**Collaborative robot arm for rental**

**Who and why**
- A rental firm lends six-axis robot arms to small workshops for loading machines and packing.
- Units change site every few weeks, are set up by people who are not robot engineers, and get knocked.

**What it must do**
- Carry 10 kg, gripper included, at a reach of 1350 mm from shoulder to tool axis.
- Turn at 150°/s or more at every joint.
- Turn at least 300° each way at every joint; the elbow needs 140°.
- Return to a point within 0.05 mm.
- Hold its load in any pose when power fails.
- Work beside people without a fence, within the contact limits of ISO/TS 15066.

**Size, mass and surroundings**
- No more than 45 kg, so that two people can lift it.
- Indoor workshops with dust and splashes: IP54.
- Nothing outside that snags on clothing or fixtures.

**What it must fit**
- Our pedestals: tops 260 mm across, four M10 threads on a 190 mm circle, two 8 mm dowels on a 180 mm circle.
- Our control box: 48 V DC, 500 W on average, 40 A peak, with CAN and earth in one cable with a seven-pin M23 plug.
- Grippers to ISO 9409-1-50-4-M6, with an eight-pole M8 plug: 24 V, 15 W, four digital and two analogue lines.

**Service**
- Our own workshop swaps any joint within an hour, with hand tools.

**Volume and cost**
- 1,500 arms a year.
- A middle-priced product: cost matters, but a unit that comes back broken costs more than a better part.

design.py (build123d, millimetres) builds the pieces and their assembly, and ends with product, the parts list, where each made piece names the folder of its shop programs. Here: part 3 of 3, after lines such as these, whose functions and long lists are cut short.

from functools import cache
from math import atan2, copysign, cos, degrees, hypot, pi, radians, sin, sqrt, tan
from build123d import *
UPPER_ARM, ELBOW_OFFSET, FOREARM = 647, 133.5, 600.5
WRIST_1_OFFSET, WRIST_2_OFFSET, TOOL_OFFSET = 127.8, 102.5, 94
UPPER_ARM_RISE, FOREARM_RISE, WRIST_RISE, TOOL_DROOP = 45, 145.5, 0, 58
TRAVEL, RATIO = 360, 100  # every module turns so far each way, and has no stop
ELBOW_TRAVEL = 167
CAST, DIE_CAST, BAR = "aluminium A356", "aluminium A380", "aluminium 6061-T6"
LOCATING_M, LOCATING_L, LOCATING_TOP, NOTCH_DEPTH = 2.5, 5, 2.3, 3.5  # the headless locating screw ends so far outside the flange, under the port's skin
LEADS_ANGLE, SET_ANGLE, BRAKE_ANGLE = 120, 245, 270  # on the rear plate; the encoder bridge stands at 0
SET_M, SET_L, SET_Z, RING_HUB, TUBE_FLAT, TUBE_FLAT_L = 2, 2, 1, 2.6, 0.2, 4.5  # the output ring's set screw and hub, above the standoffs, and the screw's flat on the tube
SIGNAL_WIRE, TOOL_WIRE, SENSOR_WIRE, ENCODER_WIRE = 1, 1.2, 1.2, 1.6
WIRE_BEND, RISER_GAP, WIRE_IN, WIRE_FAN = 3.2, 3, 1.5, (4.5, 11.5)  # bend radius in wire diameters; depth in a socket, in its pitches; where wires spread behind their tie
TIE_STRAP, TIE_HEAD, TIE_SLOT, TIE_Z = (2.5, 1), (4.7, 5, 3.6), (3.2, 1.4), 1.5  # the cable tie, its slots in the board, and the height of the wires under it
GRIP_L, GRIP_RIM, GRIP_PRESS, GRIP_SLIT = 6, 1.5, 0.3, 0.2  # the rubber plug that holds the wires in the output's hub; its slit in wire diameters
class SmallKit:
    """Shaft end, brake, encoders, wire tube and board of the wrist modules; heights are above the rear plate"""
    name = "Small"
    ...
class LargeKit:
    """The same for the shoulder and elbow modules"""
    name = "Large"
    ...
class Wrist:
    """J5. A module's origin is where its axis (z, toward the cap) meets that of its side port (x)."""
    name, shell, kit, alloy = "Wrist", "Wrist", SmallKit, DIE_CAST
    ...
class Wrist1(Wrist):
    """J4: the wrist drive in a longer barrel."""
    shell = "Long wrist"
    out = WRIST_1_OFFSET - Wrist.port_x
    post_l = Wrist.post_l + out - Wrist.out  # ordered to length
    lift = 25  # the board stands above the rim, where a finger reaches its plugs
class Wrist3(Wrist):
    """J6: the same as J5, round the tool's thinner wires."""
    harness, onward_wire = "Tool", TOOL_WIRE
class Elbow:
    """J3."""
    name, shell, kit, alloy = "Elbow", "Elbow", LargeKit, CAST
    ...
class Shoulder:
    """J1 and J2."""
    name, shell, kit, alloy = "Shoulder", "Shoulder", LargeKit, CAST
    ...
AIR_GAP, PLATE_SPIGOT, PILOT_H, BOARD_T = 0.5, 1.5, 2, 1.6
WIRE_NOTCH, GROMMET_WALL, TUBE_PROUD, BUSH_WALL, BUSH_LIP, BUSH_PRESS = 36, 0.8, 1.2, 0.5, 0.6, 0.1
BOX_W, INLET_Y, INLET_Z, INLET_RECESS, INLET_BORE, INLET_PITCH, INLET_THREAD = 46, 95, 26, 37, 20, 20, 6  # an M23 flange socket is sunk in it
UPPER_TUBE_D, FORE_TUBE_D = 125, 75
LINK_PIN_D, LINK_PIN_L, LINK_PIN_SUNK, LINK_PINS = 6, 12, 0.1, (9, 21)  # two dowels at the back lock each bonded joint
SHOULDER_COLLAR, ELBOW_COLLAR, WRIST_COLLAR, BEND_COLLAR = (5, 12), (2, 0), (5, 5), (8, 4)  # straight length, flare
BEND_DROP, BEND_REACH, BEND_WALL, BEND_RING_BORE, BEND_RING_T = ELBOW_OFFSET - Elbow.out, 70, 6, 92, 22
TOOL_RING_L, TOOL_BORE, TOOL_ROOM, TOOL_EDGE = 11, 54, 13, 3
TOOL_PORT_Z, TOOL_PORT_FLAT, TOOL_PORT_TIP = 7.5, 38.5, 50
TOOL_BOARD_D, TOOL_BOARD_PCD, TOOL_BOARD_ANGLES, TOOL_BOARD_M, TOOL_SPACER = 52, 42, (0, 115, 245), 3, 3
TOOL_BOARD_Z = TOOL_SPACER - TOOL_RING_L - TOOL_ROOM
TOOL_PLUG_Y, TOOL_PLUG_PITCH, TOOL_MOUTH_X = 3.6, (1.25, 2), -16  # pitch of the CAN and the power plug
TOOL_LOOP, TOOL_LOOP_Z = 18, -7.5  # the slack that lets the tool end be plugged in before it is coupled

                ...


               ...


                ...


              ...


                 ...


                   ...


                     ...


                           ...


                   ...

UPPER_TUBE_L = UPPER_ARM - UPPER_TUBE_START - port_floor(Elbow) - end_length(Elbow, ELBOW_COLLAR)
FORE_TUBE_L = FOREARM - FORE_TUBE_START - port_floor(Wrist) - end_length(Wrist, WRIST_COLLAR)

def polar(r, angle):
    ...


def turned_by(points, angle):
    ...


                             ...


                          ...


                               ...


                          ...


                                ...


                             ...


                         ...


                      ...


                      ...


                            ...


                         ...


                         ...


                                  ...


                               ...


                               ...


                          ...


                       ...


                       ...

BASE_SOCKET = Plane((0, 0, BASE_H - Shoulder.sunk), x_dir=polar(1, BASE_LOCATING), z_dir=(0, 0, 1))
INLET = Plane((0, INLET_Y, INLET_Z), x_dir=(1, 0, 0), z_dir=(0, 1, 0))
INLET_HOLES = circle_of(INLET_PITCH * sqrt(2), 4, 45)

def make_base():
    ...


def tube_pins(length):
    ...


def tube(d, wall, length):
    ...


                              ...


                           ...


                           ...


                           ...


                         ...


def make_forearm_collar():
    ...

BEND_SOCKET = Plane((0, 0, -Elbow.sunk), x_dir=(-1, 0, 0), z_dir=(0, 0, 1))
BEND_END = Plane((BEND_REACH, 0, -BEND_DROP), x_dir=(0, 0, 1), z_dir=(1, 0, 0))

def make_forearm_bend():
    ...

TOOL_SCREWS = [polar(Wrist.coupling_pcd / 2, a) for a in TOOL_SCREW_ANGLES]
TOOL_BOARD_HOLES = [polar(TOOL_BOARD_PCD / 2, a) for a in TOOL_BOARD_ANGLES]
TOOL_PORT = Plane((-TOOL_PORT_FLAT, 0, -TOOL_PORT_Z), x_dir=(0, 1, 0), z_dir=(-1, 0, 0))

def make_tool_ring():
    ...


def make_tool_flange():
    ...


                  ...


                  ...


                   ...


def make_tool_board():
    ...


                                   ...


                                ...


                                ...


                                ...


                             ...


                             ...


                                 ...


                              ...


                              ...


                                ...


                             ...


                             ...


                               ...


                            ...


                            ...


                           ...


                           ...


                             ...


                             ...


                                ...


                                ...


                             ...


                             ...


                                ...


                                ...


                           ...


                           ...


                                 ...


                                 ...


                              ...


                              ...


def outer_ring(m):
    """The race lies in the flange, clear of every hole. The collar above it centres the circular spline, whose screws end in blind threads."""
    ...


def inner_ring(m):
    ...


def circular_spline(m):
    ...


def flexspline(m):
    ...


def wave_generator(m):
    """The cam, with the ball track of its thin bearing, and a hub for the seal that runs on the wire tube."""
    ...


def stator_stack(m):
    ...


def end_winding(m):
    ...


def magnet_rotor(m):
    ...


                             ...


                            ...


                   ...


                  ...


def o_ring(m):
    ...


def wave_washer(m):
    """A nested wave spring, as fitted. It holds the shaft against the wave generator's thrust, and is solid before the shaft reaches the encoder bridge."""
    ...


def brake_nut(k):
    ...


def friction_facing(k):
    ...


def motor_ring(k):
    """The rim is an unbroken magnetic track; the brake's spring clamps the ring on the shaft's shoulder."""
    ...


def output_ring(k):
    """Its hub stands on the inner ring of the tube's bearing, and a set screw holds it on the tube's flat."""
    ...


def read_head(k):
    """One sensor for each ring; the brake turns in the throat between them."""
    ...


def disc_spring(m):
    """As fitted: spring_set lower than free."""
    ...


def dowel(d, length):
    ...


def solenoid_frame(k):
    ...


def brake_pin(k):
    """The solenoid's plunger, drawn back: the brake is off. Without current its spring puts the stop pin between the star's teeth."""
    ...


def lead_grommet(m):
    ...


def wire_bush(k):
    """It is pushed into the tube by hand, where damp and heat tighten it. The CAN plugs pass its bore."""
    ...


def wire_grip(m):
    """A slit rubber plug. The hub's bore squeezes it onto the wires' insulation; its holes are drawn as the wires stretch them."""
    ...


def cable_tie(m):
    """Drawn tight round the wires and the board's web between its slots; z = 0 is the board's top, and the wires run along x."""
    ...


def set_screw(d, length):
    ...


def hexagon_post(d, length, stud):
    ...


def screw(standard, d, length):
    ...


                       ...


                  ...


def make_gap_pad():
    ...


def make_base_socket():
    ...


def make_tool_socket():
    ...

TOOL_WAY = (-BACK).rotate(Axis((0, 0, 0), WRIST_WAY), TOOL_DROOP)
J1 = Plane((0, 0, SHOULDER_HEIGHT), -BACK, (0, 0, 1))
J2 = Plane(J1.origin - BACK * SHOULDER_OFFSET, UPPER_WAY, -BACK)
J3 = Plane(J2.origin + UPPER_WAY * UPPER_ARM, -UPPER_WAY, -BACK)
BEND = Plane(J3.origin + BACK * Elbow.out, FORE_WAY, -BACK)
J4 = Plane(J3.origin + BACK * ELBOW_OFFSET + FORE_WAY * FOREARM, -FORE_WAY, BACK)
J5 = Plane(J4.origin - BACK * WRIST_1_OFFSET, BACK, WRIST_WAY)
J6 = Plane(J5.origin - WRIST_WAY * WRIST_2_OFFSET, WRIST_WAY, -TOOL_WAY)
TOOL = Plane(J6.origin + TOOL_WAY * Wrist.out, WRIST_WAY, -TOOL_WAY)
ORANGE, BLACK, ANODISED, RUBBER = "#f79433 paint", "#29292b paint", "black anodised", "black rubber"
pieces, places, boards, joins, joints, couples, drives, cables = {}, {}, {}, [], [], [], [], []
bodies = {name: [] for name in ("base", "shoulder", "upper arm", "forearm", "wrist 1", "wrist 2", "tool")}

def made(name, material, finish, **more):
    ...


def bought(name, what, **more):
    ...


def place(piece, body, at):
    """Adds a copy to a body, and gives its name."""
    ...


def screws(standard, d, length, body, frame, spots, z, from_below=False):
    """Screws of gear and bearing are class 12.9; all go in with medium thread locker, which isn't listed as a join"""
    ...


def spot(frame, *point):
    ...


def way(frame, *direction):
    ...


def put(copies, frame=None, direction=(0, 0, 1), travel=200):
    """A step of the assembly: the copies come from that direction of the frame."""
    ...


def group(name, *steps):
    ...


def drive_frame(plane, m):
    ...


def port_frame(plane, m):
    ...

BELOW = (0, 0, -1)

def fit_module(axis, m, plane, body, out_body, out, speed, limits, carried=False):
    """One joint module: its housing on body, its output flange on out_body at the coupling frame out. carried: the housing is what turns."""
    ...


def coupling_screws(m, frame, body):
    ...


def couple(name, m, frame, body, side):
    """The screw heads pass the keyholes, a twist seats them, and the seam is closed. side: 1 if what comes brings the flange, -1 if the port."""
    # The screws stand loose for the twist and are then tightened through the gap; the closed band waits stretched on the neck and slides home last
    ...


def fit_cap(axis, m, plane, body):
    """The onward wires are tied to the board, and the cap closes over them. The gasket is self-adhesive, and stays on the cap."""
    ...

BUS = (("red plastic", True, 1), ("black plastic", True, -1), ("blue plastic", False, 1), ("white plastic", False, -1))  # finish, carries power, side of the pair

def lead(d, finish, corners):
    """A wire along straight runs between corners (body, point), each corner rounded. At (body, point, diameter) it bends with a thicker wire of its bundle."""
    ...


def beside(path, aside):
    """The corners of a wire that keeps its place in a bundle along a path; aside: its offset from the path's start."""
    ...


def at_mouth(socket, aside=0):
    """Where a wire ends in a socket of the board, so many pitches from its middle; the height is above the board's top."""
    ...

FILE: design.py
def wire_module(m, frame, body):
    """Motor, thermistor, brake and encoder leads are cut to length. They run outward, away from the brake star, and rise past the board's edge to keyed plugs on its top."""
    k, top, deck = m.kit, frame * Pos(0, 0, z_board(m) + BOARD_T), -board_height(m) - BOARD_T
    run = lambda d, finish, *points: lead(d, finish, [(body, spot(top, *p)) for p in points])
    riser, winding, low = -k.board_back - RISER_GAP, deck + z_stack(m) + m.stack + m.winding - z_deck(m), deck + GROMMET_WALL + WIRE_BEND * k.phase_wire
    motor = [(SENSOR_WIRE, "violet plastic", at_mouth(k.sensor_plug), k.sensor_riser),
             *((k.phase_wire, f"{colour} plastic", at_mouth(k.motor_plug, phase), riser) for phase, colour in enumerate(("yellow", "green", "brown"), -1))]
    for n, (d, finish, (x, y, z), edge) in enumerate(motor):  # they fan out of the grommet, each a little below the one before
        (start,), height = turned_by([(k.leads_r, (n - 1.5) * k.phase_pitch)], LEADS_ANGLE), low + (3 - n) * k.phase_wire / 2
        run(d, finish, (*start, winding), (*start, height), (edge, y - (n - 1) ** 2 * d, height), (edge, y, z), (x, y, z))
    for side in (-0.5, 0.5):
        (x, y, z), edge, height = at_mouth(k.brake_plug, side), k.brake_plug[1] - 2 * RISER_GAP, deck + pin_height(k) + 1.2 * side * SIGNAL_WIRE
        (start,) = turned_by([(solenoid_r(k) + k.solenoid[0] - 3, 0.2 - k.solenoid[1] / 2)], BRAKE_ANGLE)
        run(SIGNAL_WIRE, "orange plastic", (*start, height), (x, edge, height), (x, edge, z), (x, y, z))
    (x, y, z), height = at_mouth(k.encoder_plug), deck + k.standoff_l / 2
    run(ENCODER_WIRE, "grey plastic", (*polar(upright_r(k) + k.reader_l, k.reader_angle), height), (riser, y, height), (riser, y, z), (x, y, z))


def in_bundle(d, power, side):
    """Where a wire lies as the four pass a coupling, in that coupling's frame."""
    return (0.55 * d, side * 0.55 * d) if power else (-0.55 * d - 0.4, side * 0.55 * d)


def port_run(m, plane, body, power, side):
    """From the board's edge terminal down beside the motor and out through the side port."""
    k = m.kit
    (up, across), x = in_bundle(k.power_wire if power else SIGNAL_WIRE, power, side), m.case_d / 2 + SIGNAL_WIRE + (k.power_wire + 0.1 if power else 0)
    start, y, z = at_mouth(k.power_in if power else k.can_in, -side / 2) + Vector(0, 0, z_board(m) + BOARD_T - z_origin(m))
    return [(body, spot(plane.location, *p)) for p in ((start, y, z), (x, y, z), (x, -across, up), (port_floor(m), -across, up))]


def tube_run(m, plane, body, out_body, out, power, side):
    """From the board's onward socket under the tie, round the slack loop and down the wire tube into the grip; a thinner wire leaves by the fused terminal."""
    k, d, top = m.kit, m.onward_wire if power else SIGNAL_WIRE, drive_frame(plane, m) * Pos(0, 0, z_board(m) + BOARD_T)
    socket, (up, across) = k.can_on if not power else k.power_on if d == k.power_wire else k.power_fused, in_bundle(d, power, side)
    end, ahead = at_mouth(socket, -side / 2), way(tie_frame(k), 1, 0, 0)
    path = [(*k.tie[:2], TIE_Z), *k.loop, (0, 0, -BOARD_T)]
    tied, *loop, _ = beside(path, way(tie_frame(k), 0, across, up))
    reach = (end - tied).dot(ahead)
    fan = [tied + ahead * reach] if (socket[-1] - k.tie[2]) % 180 else [end + ahead * (WIRE_FAN[1] - reach), tied + ahead * WIRE_FAN[0]]
    corners = [*((body, spot(top, *p)) for p in (end, *fan, tied)), *((body, spot(top, *p), k.power_wire) for p in loop)]
    (x, y, high), low = spot(out.inverse() * top, *beside(path, Vector(0, 0, 1))[-1]), z_hub(m) + GRIP_L
    for share in (n / 8 for n in range(8, -1, -1)):  # along the tube the bundle takes up the joint's angle, and each pair is laid half a turn
        apart = sin(pi * share) * (copysign(across, up) + across - m.onward_wire / 3)
        corners.append((body if share > 0.5 else out_body, spot(out * Rot(0, 0, share * degrees(atan2(y, x))), up + apart, across * cos(pi * share), low + share * (high - low))))
    return corners


def tool_run(power, side):
    """From J6's grip through a flat loop, one pair to each side, and down into the tool board's plug."""
    (up, across), hand = in_bundle(TOOL_WIRE if power else SIGNAL_WIRE, power, side), 1 if power else -1
    plan = [(up, 0), *((hand * x, -hand * y) for x, y in ((TOOL_LOOP, 0), (TOOL_LOOP, TOOL_LOOP), (0, TOOL_LOOP), (0, TOOL_PLUG_Y)))]
    *loop, plug = beside([(up, 0, -Wrist.sunk + z_hub(Wrist)), *((x, y, TOOL_LOOP_Z) for x, y in plan), (*plan[-1], TOOL_BOARD_Z + BOARD_T)], Vector(0, across))
    return [("tool", spot(TOOL.location, *p)) for p in (*loop, (-side * TOOL_PLUG_PITCH[power] / 2, plug.Y, plug.Z))]

def wire_bus(modules):
    """modules: size, plane, body, output's body and output's frame of J1 to J6."""
    for finish, power, side in BUS:
        thick, thin, last = (LargeKit.power_wire, SmallKit.power_wire, TOOL_WIRE) if power else (SIGNAL_WIRE,) * 3
        port, centre = (lambda n: port_run(*modules[n - 1][:3], power, side)), (lambda n: tube_run(*modules[n - 1], power, side))
        u, v = in_bundle(thick, power, side)
        inlet = [Vector(-v, INLET_Y - 18, INLET_Z + u), Vector(-v, u, INLET_Z + u), spot(BASE_SOCKET.location, u, v, 0)]
        lead(thick, finish, [("base", p) for p in inlet] + centre(1)[::-1])
        lead(thick, finish, port(1) + centre(2)[::-1])
        crossing = spot(J2.location, UPPER_ARM / 2, 0, 4 * u + 2 * v)
        lead(thick, finish, [*port(2), ("upper arm", crossing), *port(3)[::-1]])
        u, v = in_bundle(thin, power, side)
        lead(thin, finish, centre(3) + [("forearm", spot(BEND.location, -u, -v, z)) for z in (-Elbow.sunk, -BEND_DROP - u)] + port(4)[::-1])
        lead(thin, finish, centre(4) + port(5)[::-1])
        lead(thin, finish, centre(5) + port(6)[::-1])
        lead(last, finish, centre(6) + tool_run(power, side))
    lead(2.5, "grey plastic", [("tool", spot(TOOL.location, x, 0, TOOL_BOARD_Z + BOARD_T + 1.5)) for x in (TOOL_MOUTH_X + 2, 10 - TOOL_PORT_FLAT)])


# ---- The arm, from the base out
def fit_base():
    base = place(made("Base", CAST, BLACK), "base", Location())
    socket = place(bought("Base socket", "M23 flange socket, 7 pins of 25 A: 48 V 50 A, CAN and earth, sealed", material="brass", finish="nickel", grams=55), "base", INLET.location)
    return [put(base), put(socket, INLET.location, travel=40), put(screws("ISO4762", 3, 8, "base", INLET.location, INLET_HOLES, 3), INLET.location, travel=40),
            coupling_screws(Shoulder, BASE_SOCKET.location, "base")]


def link_pins(body, frame, tube_d, length, ends):
    """A jig clocks the ends. The pins go in while the glue is wet, and are filled and painted over."""
    piece = bought("Link pin", f"ISO2338 {LINK_PIN_D}x{LINK_PIN_L}", finish=ORANGE)
    pins = [place(piece, body, frame * Pos(LINK_PIN_SUNK - tube_d / 2, 0, z) * Rot(0, 90, 0)) for z in tube_pins(length)]
    joins.extend([pin, ends[n // len(LINK_PINS)], "press"] for n, pin in enumerate(pins))
    return put(pins, frame, (-1, 0, 0), 30)


def fit_upper_arm():
    low, high = port_frame(J2, Shoulder), port_frame(J3, Elbow)
    start = low * Pos(0, 0, end_length(Shoulder, SHOULDER_COLLAR))
    pipe = place(made("Upper arm tube", BAR, ORANGE), "upper arm", start)
    ends = [place(made(name, BAR, ORANGE), "upper arm", at) for name, at in (("Shoulder tube end", low), ("Elbow tube end", high))]
    joins.extend([end, pipe, "glue"] for end in ends)
    return [group("upper arm", put(pipe), put(ends[0], low, BELOW), put(ends[1], high, BELOW), link_pins("upper arm", start, UPPER_TUBE_D, UPPER_TUBE_L, ends))]


def fit_forearm(elbow):
    face, end = BEND.location * BEND_END.location, port_frame(J4, Wrist1)
    start = face * Pos(0, 0, sum(BEND_COLLAR))
    bend = place(made("Forearm bend", CAST, ORANGE), "forearm", BEND.location)
    collar = place(made("Forearm collar", BAR, ORANGE), "forearm", face)
    pipe = place(made("Forearm tube", BAR, ORANGE), "forearm", start)
    tip = place(made("Wrist tube end", BAR, ORANGE), "forearm", end)
    joins.extend([[collar, bend, "glue"], [pipe, bend, "glue"], [tip, pipe, "glue"]])
    return [group("forearm", put(bend), put(collar, face), put(pipe, face), put(tip, end, BELOW), link_pins("forearm", start, FORE_TUBE_D, FORE_TUBE_L, (bend, tip)),
                  coupling_screws(Elbow, elbow, "forearm"))]


def fit_tool_end(wrist):
    frame = TOOL.location
    cup = frame * Pos(0, 0, -TOOL_RING_L)
    stem = [{"male": True, "d": 8, "pitch": 1, "from": [0, 0, 0], "to": [0, 0, -10]}]
    socket = place(bought("Tool socket", "circular connector M8 A, 8 pins, panel, 30 V, 1.5 A, with its dust cap", material="brass", finish="black plastic", grams=7, threads=stem), "tool", cup * TOOL_PORT.location)
    spacer = bought("Tool board spacer", f"spacer sleeve 6 x 3.2 x {TOOL_SPACER}, nylon", material="PA6", finish="white plastic")
    return [group("tool end", put(place(made("Tool flange", BAR, ANODISED), "tool", cup)),
                  put([place(spacer, "tool", cup * Pos(x, y, -TOOL_ROOM)) for x, y in TOOL_BOARD_HOLES], frame),
                  put(place(made("Tool board", "FR4", "green"), "tool", frame * Pos(0, 0, TOOL_BOARD_Z)), frame),
                  put(screws("ISO4762", TOOL_BOARD_M, 8, "tool", frame, TOOL_BOARD_HOLES, TOOL_BOARD_Z + BOARD_T), frame), put(socket, frame, (-1, 0, 0), 30),
                  put(place(made("Tool ring", BAR, ANODISED), "tool", frame), frame),
                  put(screws("ISO10642", 3, 12, "tool", frame, TOOL_SCREWS, -Wrist.sunk - 0.1), frame), coupling_screws(Wrist, wrist, "tool"))]


def fit_arm():
    """Places everything, and gives the order of assembly."""
    span = lambda now, travel=TRAVEL: [-travel - now, travel - now]
    foot, elbow, wrist = BASE_SOCKET.location, BEND.location * BEND_SOCKET.location, TOOL.location * Pos(0, 0, -Wrist.sunk)
    rows = (("J1", Shoulder, J1, "shoulder", "base", foot, 178, span(0), True),
            ("J2", Shoulder, J2, "upper arm", "shoulder", port_frame(J1, Shoulder), 178, span(UPPER_ARM_RISE - 90), True),
            ("J3", Elbow, J3, "upper arm", "forearm", elbow, 223, span(FOREARM_RISE - UPPER_ARM_RISE, ELBOW_TRAVEL)),
            ("J4", Wrist1, J4, "forearm", "wrist 1", port_frame(J5, Wrist), 178, span(FOREARM_RISE - WRIST_RISE - 180)),
            ("J5", Wrist, J5, "wrist 1", "wrist 2", port_frame(J6, Wrist), 237, span(TOOL_DROOP)),
            ("J6", Wrist3, J6, "wrist 2", "tool", wrist, 237, span(0)))
    order = []
    for axis, m, plane, body, *rest in rows:
        order += fit_module(axis, m, plane, body, *rest)
        order[-1]["steps"].append(coupling_screws(m, port_frame(plane, m), body))
    order += fit_upper_arm() + fit_forearm(elbow) + fit_tool_end(wrist) + fit_base()
    order += couple("J1", Shoulder, foot, "base", 1)
    order += couple("J2", Shoulder, port_frame(J1, Shoulder), "shoulder", 1)
    order += couple("upper arm", Shoulder, port_frame(J2, Shoulder), "upper arm", 1)
    order += couple("J3", Elbow, port_frame(J3, Elbow), "upper arm", -1)
    order += couple("forearm", Elbow, elbow, "forearm", -1)
    order += couple("J4", Wrist, port_frame(J4, Wrist), "forearm", -1)
    order += couple("J5", Wrist, port_frame(J5, Wrist), "wrist 1", -1)
    order += couple("J6", Wrist, port_frame(J6, Wrist), "wrist 2", -1)
    order += couple("tool end", Wrist, wrist, "tool", -1)
    wire_bus([row[1:6] for row in rows])
    return order + [step for axis, m, plane, body, *_ in rows for step in fit_cap(axis, m, plane, body)]


def copies(name, shape):
    return [at * shape for at in places[name]]


if __name__ == "__main__":
    order = fit_arm()
    assembly = Compound(children=[
        *copies("Shoulder housing", make_shoulder_housing()),  # Shoulder housing
        *copies("Shoulder motor case", make_shoulder_motor_case()),  # Shoulder motor case
        *copies("Shoulder rotor shaft", make_shoulder_rotor_shaft()),  # Shoulder rotor shaft
        *copies("Shoulder rear plate", make_shoulder_rear_plate()),  # Shoulder rear plate
        *copies("Large brake star", make_large_brake_star()),  # Large brake star
        *copies("Large friction disc", make_large_friction_disc()),  # Large friction disc
        *copies("Large tab washer", make_large_tab_washer()),  # Large tab washer
        *copies("Large brake bracket", make_large_brake_bracket()),  # Large brake bracket
        *copies("Large stop pin", make_large_stop_pin()),  # Large stop pin
        *copies("Large tube hub", make_large_tube_hub()),  # Large tube hub
        *copies("Shoulder wire tube", make_shoulder_wire_tube()),  # Shoulder wire tube
        *copies("Large encoder bridge", make_large_encoder_bridge()),  # Large encoder bridge
        *copies("Shoulder output flange", make_shoulder_output_flange()),  # Shoulder output flange
        *copies("Large drive board", make_large_drive_board()),  # Large drive board
        *copies("Elbow housing", make_elbow_housing()),  # Elbow housing
        *copies("Elbow motor case", make_elbow_motor_case()),  # Elbow motor case
        *copies("Elbow rotor shaft", make_elbow_rotor_shaft()),  # Elbow rotor shaft
        *copies("Elbow rear plate", make_elbow_rear_plate()),  # Elbow rear plate
        *copies("Elbow wire tube", make_elbow_wire_tube()),  # Elbow wire tube
        *copies("Elbow output flange", make_elbow_output_flange()),  # Elbow output flange
        *copies("Long wrist housing", make_long_wrist_housing()),  # Long wrist housing
        *copies("Wrist motor case", make_wrist_motor_case()),  # Wrist motor case
        *copies("Wrist rotor shaft", make_wrist_rotor_shaft()),  # Wrist rotor shaft
        *copies("Wrist rear plate", make_wrist_rear_plate()),  # Wrist rear plate
        *copies("Small brake star", make_small_brake_star()),  # Small brake star
        *copies("Small friction disc", make_small_friction_disc()),  # Small friction disc
        *copies("Small tab washer", make_small_tab_washer()),  # Small tab washer
        *copies("Small brake bracket", make_small_brake_bracket()),  # Small brake bracket
        *copies("Small stop pin", make_small_stop_pin()),  # Small stop pin
        *copies("Small tube hub", make_small_tube_hub()),  # Small tube hub
        *copies("Wrist wire tube", make_wrist_wire_tube()),  # Wrist wire tube
        *copies("Small encoder bridge", make_small_encoder_bridge()),  # Small encoder bridge
        *copies("Wrist output flange", make_wrist_output_flange()),  # Wrist output flange
        *copies("Small drive board", make_small_drive_board()),  # Small drive board
        *copies("Wrist housing", make_wrist_housing()),  # Wrist housing
        *copies("Upper arm tube", make_upper_arm_tube()),  # Upper arm tube
        *copies("Shoulder tube end", make_shoulder_tube_end()),  # Shoulder tube end
        *copies("Elbow tube end", make_elbow_tube_end()),  # Elbow tube end
        *copies("Forearm bend", make_forearm_bend()),  # Forearm bend
        *copies("Forearm collar", make_forearm_collar()),  # Forearm collar
        *copies("Forearm tube", make_forearm_tube()),  # Forearm tube
        *copies("Wrist tube end", make_wrist_tube_end()),  # Wrist tube end
        *copies("Tool flange", make_tool_flange()),  # Tool flange
        *copies("Tool board", make_tool_board()),  # Tool board
        *copies("Tool ring", make_tool_ring()),  # Tool ring
        *copies("Base", make_base()),  # Base
        *copies("Shoulder sliding ring", make_shoulder_sliding_ring()),  # Shoulder sliding ring
        *copies("Shoulder band", make_shoulder_band()),  # Shoulder band
        *copies("Elbow sliding ring", make_elbow_sliding_ring()),  # Elbow sliding ring
        *copies("Elbow band", make_elbow_band()),  # Elbow band
        *copies("Wrist sliding ring", make_wrist_sliding_ring()),  # Wrist sliding ring
        *copies("Wrist band", make_wrist_band()),  # Wrist band
        *copies("Shoulder cap", make_shoulder_cap()),  # Shoulder cap
        *copies("Shoulder gasket", make_shoulder_gasket()),  # Shoulder gasket
        *copies("Shoulder heat block", make_shoulder_heat_block()),  # Shoulder heat block
        *copies("Elbow cap", make_elbow_cap()),  # Elbow cap
        *copies("Elbow gasket", make_elbow_gasket()),  # Elbow gasket
        *copies("Elbow heat block", make_elbow_heat_block()),  # Elbow heat block
        *copies("Wrist cap", make_wrist_cap()),  # Wrist cap
        *copies("Wrist gasket", make_wrist_gasket()),  # Wrist gasket
        *copies("Shoulder ledge dowel", dowel(Shoulder.dowel_d, Shoulder.ledge_dowel_l)),  # Shoulder ledge dowel
        *copies("Shoulder output bearing outer ring", outer_ring(Shoulder)),  # Shoulder output bearing outer ring
        *copies("Shoulder output bearing inner ring", inner_ring(Shoulder)),  # Shoulder output bearing inner ring
        *copies("Shoulder dowel", dowel(Shoulder.dowel_d, 2 * Shoulder.boss_t)),  # Shoulder dowel
        *copies("Shoulder flexspline", flexspline(Shoulder)),  # Shoulder flexspline
        *copies("Shoulder circular spline", circular_spline(Shoulder)),  # Shoulder circular spline
        *copies("Shoulder O-ring", o_ring(Shoulder)),  # Shoulder O-ring
        *copies("Large shaft seal", shaft_seal(LargeKit)),  # Large shaft seal
        *copies("Shoulder stator", stator_stack(Shoulder)),  # Shoulder stator
        *copies("Shoulder end winding", end_winding(Shoulder)),  # Shoulder end winding
        *copies("Shoulder rotor", magnet_rotor(Shoulder)),  # Shoulder rotor
        *copies("Shoulder ball bearing outer ring", rotor_bearing(Shoulder, True)),  # Shoulder ball bearing outer ring
        *copies("Shoulder ball bearing inner ring", rotor_bearing(Shoulder, False)),  # Shoulder ball bearing inner ring
        *copies("Shoulder wave washer", wave_washer(Shoulder)),  # Shoulder wave washer
        *copies("Shoulder lead grommet", lead_grommet(Shoulder)),  # Shoulder lead grommet
        *copies("Shoulder wave generator", wave_generator(Shoulder)),  # Shoulder wave generator
        *copies("Large tube seal", tube_seal(LargeKit)),  # Large tube seal
        *copies("Large motor encoder ring", motor_ring(LargeKit)),  # Large motor encoder ring
        *copies("Large encoder read head", read_head(LargeKit)),  # Large encoder read head
        *copies("Large board standoff", hexagon_post(3, LargeKit.standoff_l, LargeKit.stud_l)),  # Large board standoff
        *copies("Shoulder cap post", hexagon_post(Shoulder.post_m, Shoulder.post_l, Shoulder.kit.stud_l)),  # Shoulder cap post
        *copies("Large friction facing", friction_facing(LargeKit)),  # Large friction facing
        *copies("Shoulder disc spring", disc_spring(Shoulder)),  # Shoulder disc spring
        *copies("Large brake nut", brake_nut(LargeKit)),  # Large brake nut
        *copies("Large brake solenoid", solenoid_frame(LargeKit)),  # Large brake solenoid
        *copies("Large brake pin", brake_pin(LargeKit)),  # Large brake pin
        *copies("Large tube bearing outer ring", tube_bearing(LargeKit, True)),  # Large tube bearing outer ring
        *copies("Large tube bearing inner ring", tube_bearing(LargeKit, False)),  # Large tube bearing inner ring
        *copies("Large output encoder ring", output_ring(LargeKit)),  # Large output encoder ring
        *copies("Large wire bush", wire_bush(LargeKit)),  # Large wire bush
        *copies("Elbow ledge dowel", dowel(Elbow.dowel_d, Elbow.ledge_dowel_l)),  # Elbow ledge dowel
        *copies("Elbow output bearing outer ring", outer_ring(Elbow)),  # Elbow output bearing outer ring
        *copies("Elbow output bearing inner ring", inner_ring(Elbow)),  # Elbow output bearing inner ring
        *copies("Elbow dowel", dowel(Elbow.dowel_d, 2 * Elbow.boss_t)),  # Elbow dowel
        *copies("Elbow flexspline", flexspline(Elbow)),  # Elbow flexspline
        *copies("Elbow circular spline", circular_spline(Elbow)),  # Elbow circular spline
        *copies("Elbow O-ring", o_ring(Elbow)),  # Elbow O-ring
        *copies("Elbow stator", stator_stack(Elbow)),  # Elbow stator
        *copies("Elbow end winding", end_winding(Elbow)),  # Elbow end winding
        *copies("Elbow rotor", magnet_rotor(Elbow)),  # Elbow rotor
        *copies("Elbow ball bearing outer ring", rotor_bearing(Elbow, True)),  # Elbow ball bearing outer ring
        *copies("Elbow ball bearing inner ring", rotor_bearing(Elbow, False)),  # Elbow ball bearing inner ring
        *copies("Elbow wave washer", wave_washer(Elbow)),  # Elbow wave washer
        *copies("Elbow lead grommet", lead_grommet(Elbow)),  # Elbow lead grommet
        *copies("Elbow wave generator", wave_generator(Elbow)),  # Elbow wave generator
        *copies("Elbow cap post", hexagon_post(Elbow.post_m, Elbow.post_l, Elbow.kit.stud_l)),  # Elbow cap post
        *copies("Elbow disc spring", disc_spring(Elbow)),  # Elbow disc spring
        *copies("Wrist ledge dowel", dowel(Wrist.dowel_d, Wrist.ledge_dowel_l)),  # Wrist ledge dowel
        *copies("Wrist output bearing outer ring", outer_ring(Wrist)),  # Wrist output bearing outer ring
        *copies("Wrist output bearing inner ring", inner_ring(Wrist)),  # Wrist output bearing inner ring
        *copies("Wrist dowel", dowel(Wrist.dowel_d, 2 * Wrist.boss_t)),  # Wrist dowel
        *copies("Wrist flexspline", flexspline(Wrist)),  # Wrist flexspline
        *copies("Wrist circular spline", circular_spline(Wrist)),  # Wrist circular spline
        *copies("Wrist O-ring", o_ring(Wrist)),  # Wrist O-ring
        *copies("Small shaft seal", shaft_seal(SmallKit)),  # Small shaft seal
        *copies("Wrist stator", stator_stack(Wrist)),  # Wrist stator
        *copies("Wrist end winding", end_winding(Wrist)),  # Wrist end winding
        *copies("Wrist rotor", magnet_rotor(Wrist)),  # Wrist rotor
        *copies("Wrist ball bearing outer ring", rotor_bearing(Wrist, True)),  # Wrist ball bearing outer ring
        *copies("Wrist ball bearing inner ring", rotor_bearing(Wrist, False)),  # Wrist ball bearing inner ring
        *copies("Wrist wave washer", wave_washer(Wrist)),  # Wrist wave washer
        *copies("Wrist lead grommet", lead_grommet(Wrist)),  # Wrist lead grommet
        *copies("Wrist wave generator", wave_generator(Wrist)),  # Wrist wave generator
        *copies("Small tube seal", tube_seal(SmallKit)),  # Small tube seal
        *copies("Small motor encoder ring", motor_ring(SmallKit)),  # Small motor encoder ring
        *copies("Small encoder read head", read_head(SmallKit)),  # Small encoder read head
        *copies("Small board standoff", hexagon_post(3, SmallKit.standoff_l, SmallKit.stud_l)),  # Small board standoff
        *copies("Long board standoff", hexagon_post(3, board_height(Wrist1), SmallKit.stud_l)),  # Long board standoff
        *copies("Long wrist cap post", hexagon_post(Wrist1.post_m, Wrist1.post_l, Wrist1.kit.stud_l)),  # Long wrist cap post
        *copies("Small friction facing", friction_facing(SmallKit)),  # Small friction facing
        *copies("Wrist disc spring", disc_spring(Wrist)),  # Wrist disc spring
        *copies("Small brake nut", brake_nut(SmallKit)),  # Small brake nut
        *copies("Small brake solenoid", solenoid_frame(SmallKit)),  # Small brake solenoid
        *copies("Small brake pin", brake_pin(SmallKit)),  # Small brake pin
        *copies("Small tube bearing outer ring", tube_bearing(SmallKit, True)),  # Small tube bearing outer ring
        *copies("Small tube bearing inner ring", tube_bearing(SmallKit, False)),  # Small tube bearing inner ring
        *copies("Small output encoder ring", output_ring(SmallKit)),  # Small output encoder ring
        *copies("Small wire bush", wire_bush(SmallKit)),  # Small wire bush
        *copies("Wrist cap post", hexagon_post(Wrist.post_m, Wrist.post_l, Wrist.kit.stud_l)),  # Wrist cap post
        *copies("Shoulder wire grip", wire_grip(Shoulder)),  # Shoulder wire grip
        *copies("Elbow wire grip", wire_grip(Elbow)),  # Elbow wire grip
        *copies("Wrist wire grip", wire_grip(Wrist)),  # Wrist wire grip
        *copies("Tool wire grip", wire_grip(Wrist3)),  # Tool wire grip
        *copies("Shoulder cable tie", cable_tie(Shoulder)),  # Shoulder cable tie
        *copies("Elbow cable tie", cable_tie(Elbow)),  # Elbow cable tie
        *copies("Wrist cable tie", cable_tie(Wrist)),  # Wrist cable tie
        *copies("Tool cable tie", cable_tie(Wrist3)),  # Tool cable tie
        *copies("Link pin", dowel(LINK_PIN_D, LINK_PIN_L)),  # Link pin
        *copies("Tool socket", make_tool_socket()),  # Tool socket
        *copies("Tool board spacer", tube(6, 1.4, TOOL_SPACER)),  # Tool board spacer
        *copies("Base socket", make_base_socket()),  # Base socket
        *copies("Gap pad", make_gap_pad()),  # Gap pad
        *copies("Socket screw M8x16", screw("ISO4762", 8, 16)),  # Socket screw M8x16
        *copies("Button screw M5x20", screw("ISO7380", 5, 20)),  # Button screw M5x20
        *copies("Socket screw M3x8", screw("ISO4762", 3, 8)),  # Socket screw M3x8
        *copies("Socket screw M4x20", screw("ISO4762", 4, 20)),  # Socket screw M4x20
        *copies("Countersunk screw M4x16", screw("ISO10642", 4, 16)),  # Countersunk screw M4x16
        *copies("Socket screw M6x30", screw("ISO4762", 6, 30)),  # Socket screw M6x30
        *copies("Socket screw M8x20", screw("ISO4762", 8, 20)),  # Socket screw M8x20
        *copies("Socket screw M3x6", screw("ISO4762", 3, 6)),  # Socket screw M3x6
        *copies("Coupling screw M6x22", coupling_screw(Shoulder)),  # Coupling screw M6x22
        *copies("Socket screw M6x12", screw("ISO4762", 6, 12)),  # Socket screw M6x12
        *copies("Button screw M4x16", screw("ISO7380", 4, 16)),  # Button screw M4x16
        *copies("Countersunk screw M3x12", screw("ISO10642", 3, 12)),  # Countersunk screw M3x12
        *copies("Socket screw M5x25", screw("ISO4762", 5, 25)),  # Socket screw M5x25
        *copies("Socket screw M6x16", screw("ISO4762", 6, 16)),  # Socket screw M6x16
        *copies("Coupling screw M5x18", coupling_screw(Elbow)),  # Coupling screw M5x18
        *copies("Socket screw M5x10", screw("ISO4762", 5, 10)),  # Socket screw M5x10
        *copies("Button screw M3x12", screw("ISO7380", 3, 12)),  # Button screw M3x12
        *copies("Socket screw M2x6", screw("ISO4762", 2, 6)),  # Socket screw M2x6
        *copies("Socket screw M2.5x16", screw("ISO4762", 2.5, 16)),  # Socket screw M2.5x16
        *copies("Countersunk screw M3x10", screw("ISO10642", 3, 10)),  # Countersunk screw M3x10
        *copies("Socket screw M2.5x6", screw("ISO4762", 2.5, 6)),  # Socket screw M2.5x6
        *copies("Socket screw M3x16", screw("ISO4762", 3, 16)),  # Socket screw M3x16
        *copies("Socket screw M4x12", screw("ISO4762", 4, 12)),  # Socket screw M4x12
        *copies("Coupling screw M3x10", coupling_screw(Wrist)),  # Coupling screw M3x10
        *copies("Set screw M2.5x5", set_screw(LOCATING_M, LOCATING_L)),  # Set screw M2.5x5
        *copies("Set screw M2x2", set_screw(SET_M, SET_L)),  # Set screw M2x2
        *copies("Cap screw M4x10", cap_screw(Shoulder)),  # Cap screw M4x10
        *copies("Cap screw M3x8", cap_screw(Wrist)),  # Cap screw M3x8
    ])
    product = {
        "name": "Six-axis collaborative robot arm, 10 kg, 1350 mm",
        "yearly": 1500,
        "pieces": pieces, "bodies": bodies, "joins": joins, "joints": joints, "couples": couples, "drives": drives, "order": order,
        "cables": cables,
        "tools": [{"on": "Tool flange-1", "at": J6.origin + TOOL_WAY * TOOL_OFFSET, "payload_kg": 10}],
        "stands": False, "mounted": ["Base-1"],
        "show": [{"move": {"J1": 20, "J2": 65, "J3": -10, "J4": 55, "J5": 32}, "seconds": 1},
                 {"move": {"J2": 78, "J3": -3, "J4": 75}, "seconds": 0.6},
                 {"move": {"J2": 62, "J3": -15, "J4": 47}, "seconds": 0.6},
                 {"move": {"J1": 130, "J2": 70, "J3": -30, "J4": 40, "J5": -58, "J6": 200}, "seconds": 1.4},
                 {"move": {"J6": 360}, "seconds": 1.1},
                 {"move": {"J1": 0, "J2": 0, "J3": 0, "J4": 0, "J5": 0, "J6": 0}, "seconds": 2.3}],
        "spec": {"grams": 38600, "volts": 48, "watts": 500, "ip": 54, "mates": [["Tool flange-1", "PCD 50"]]},
    }
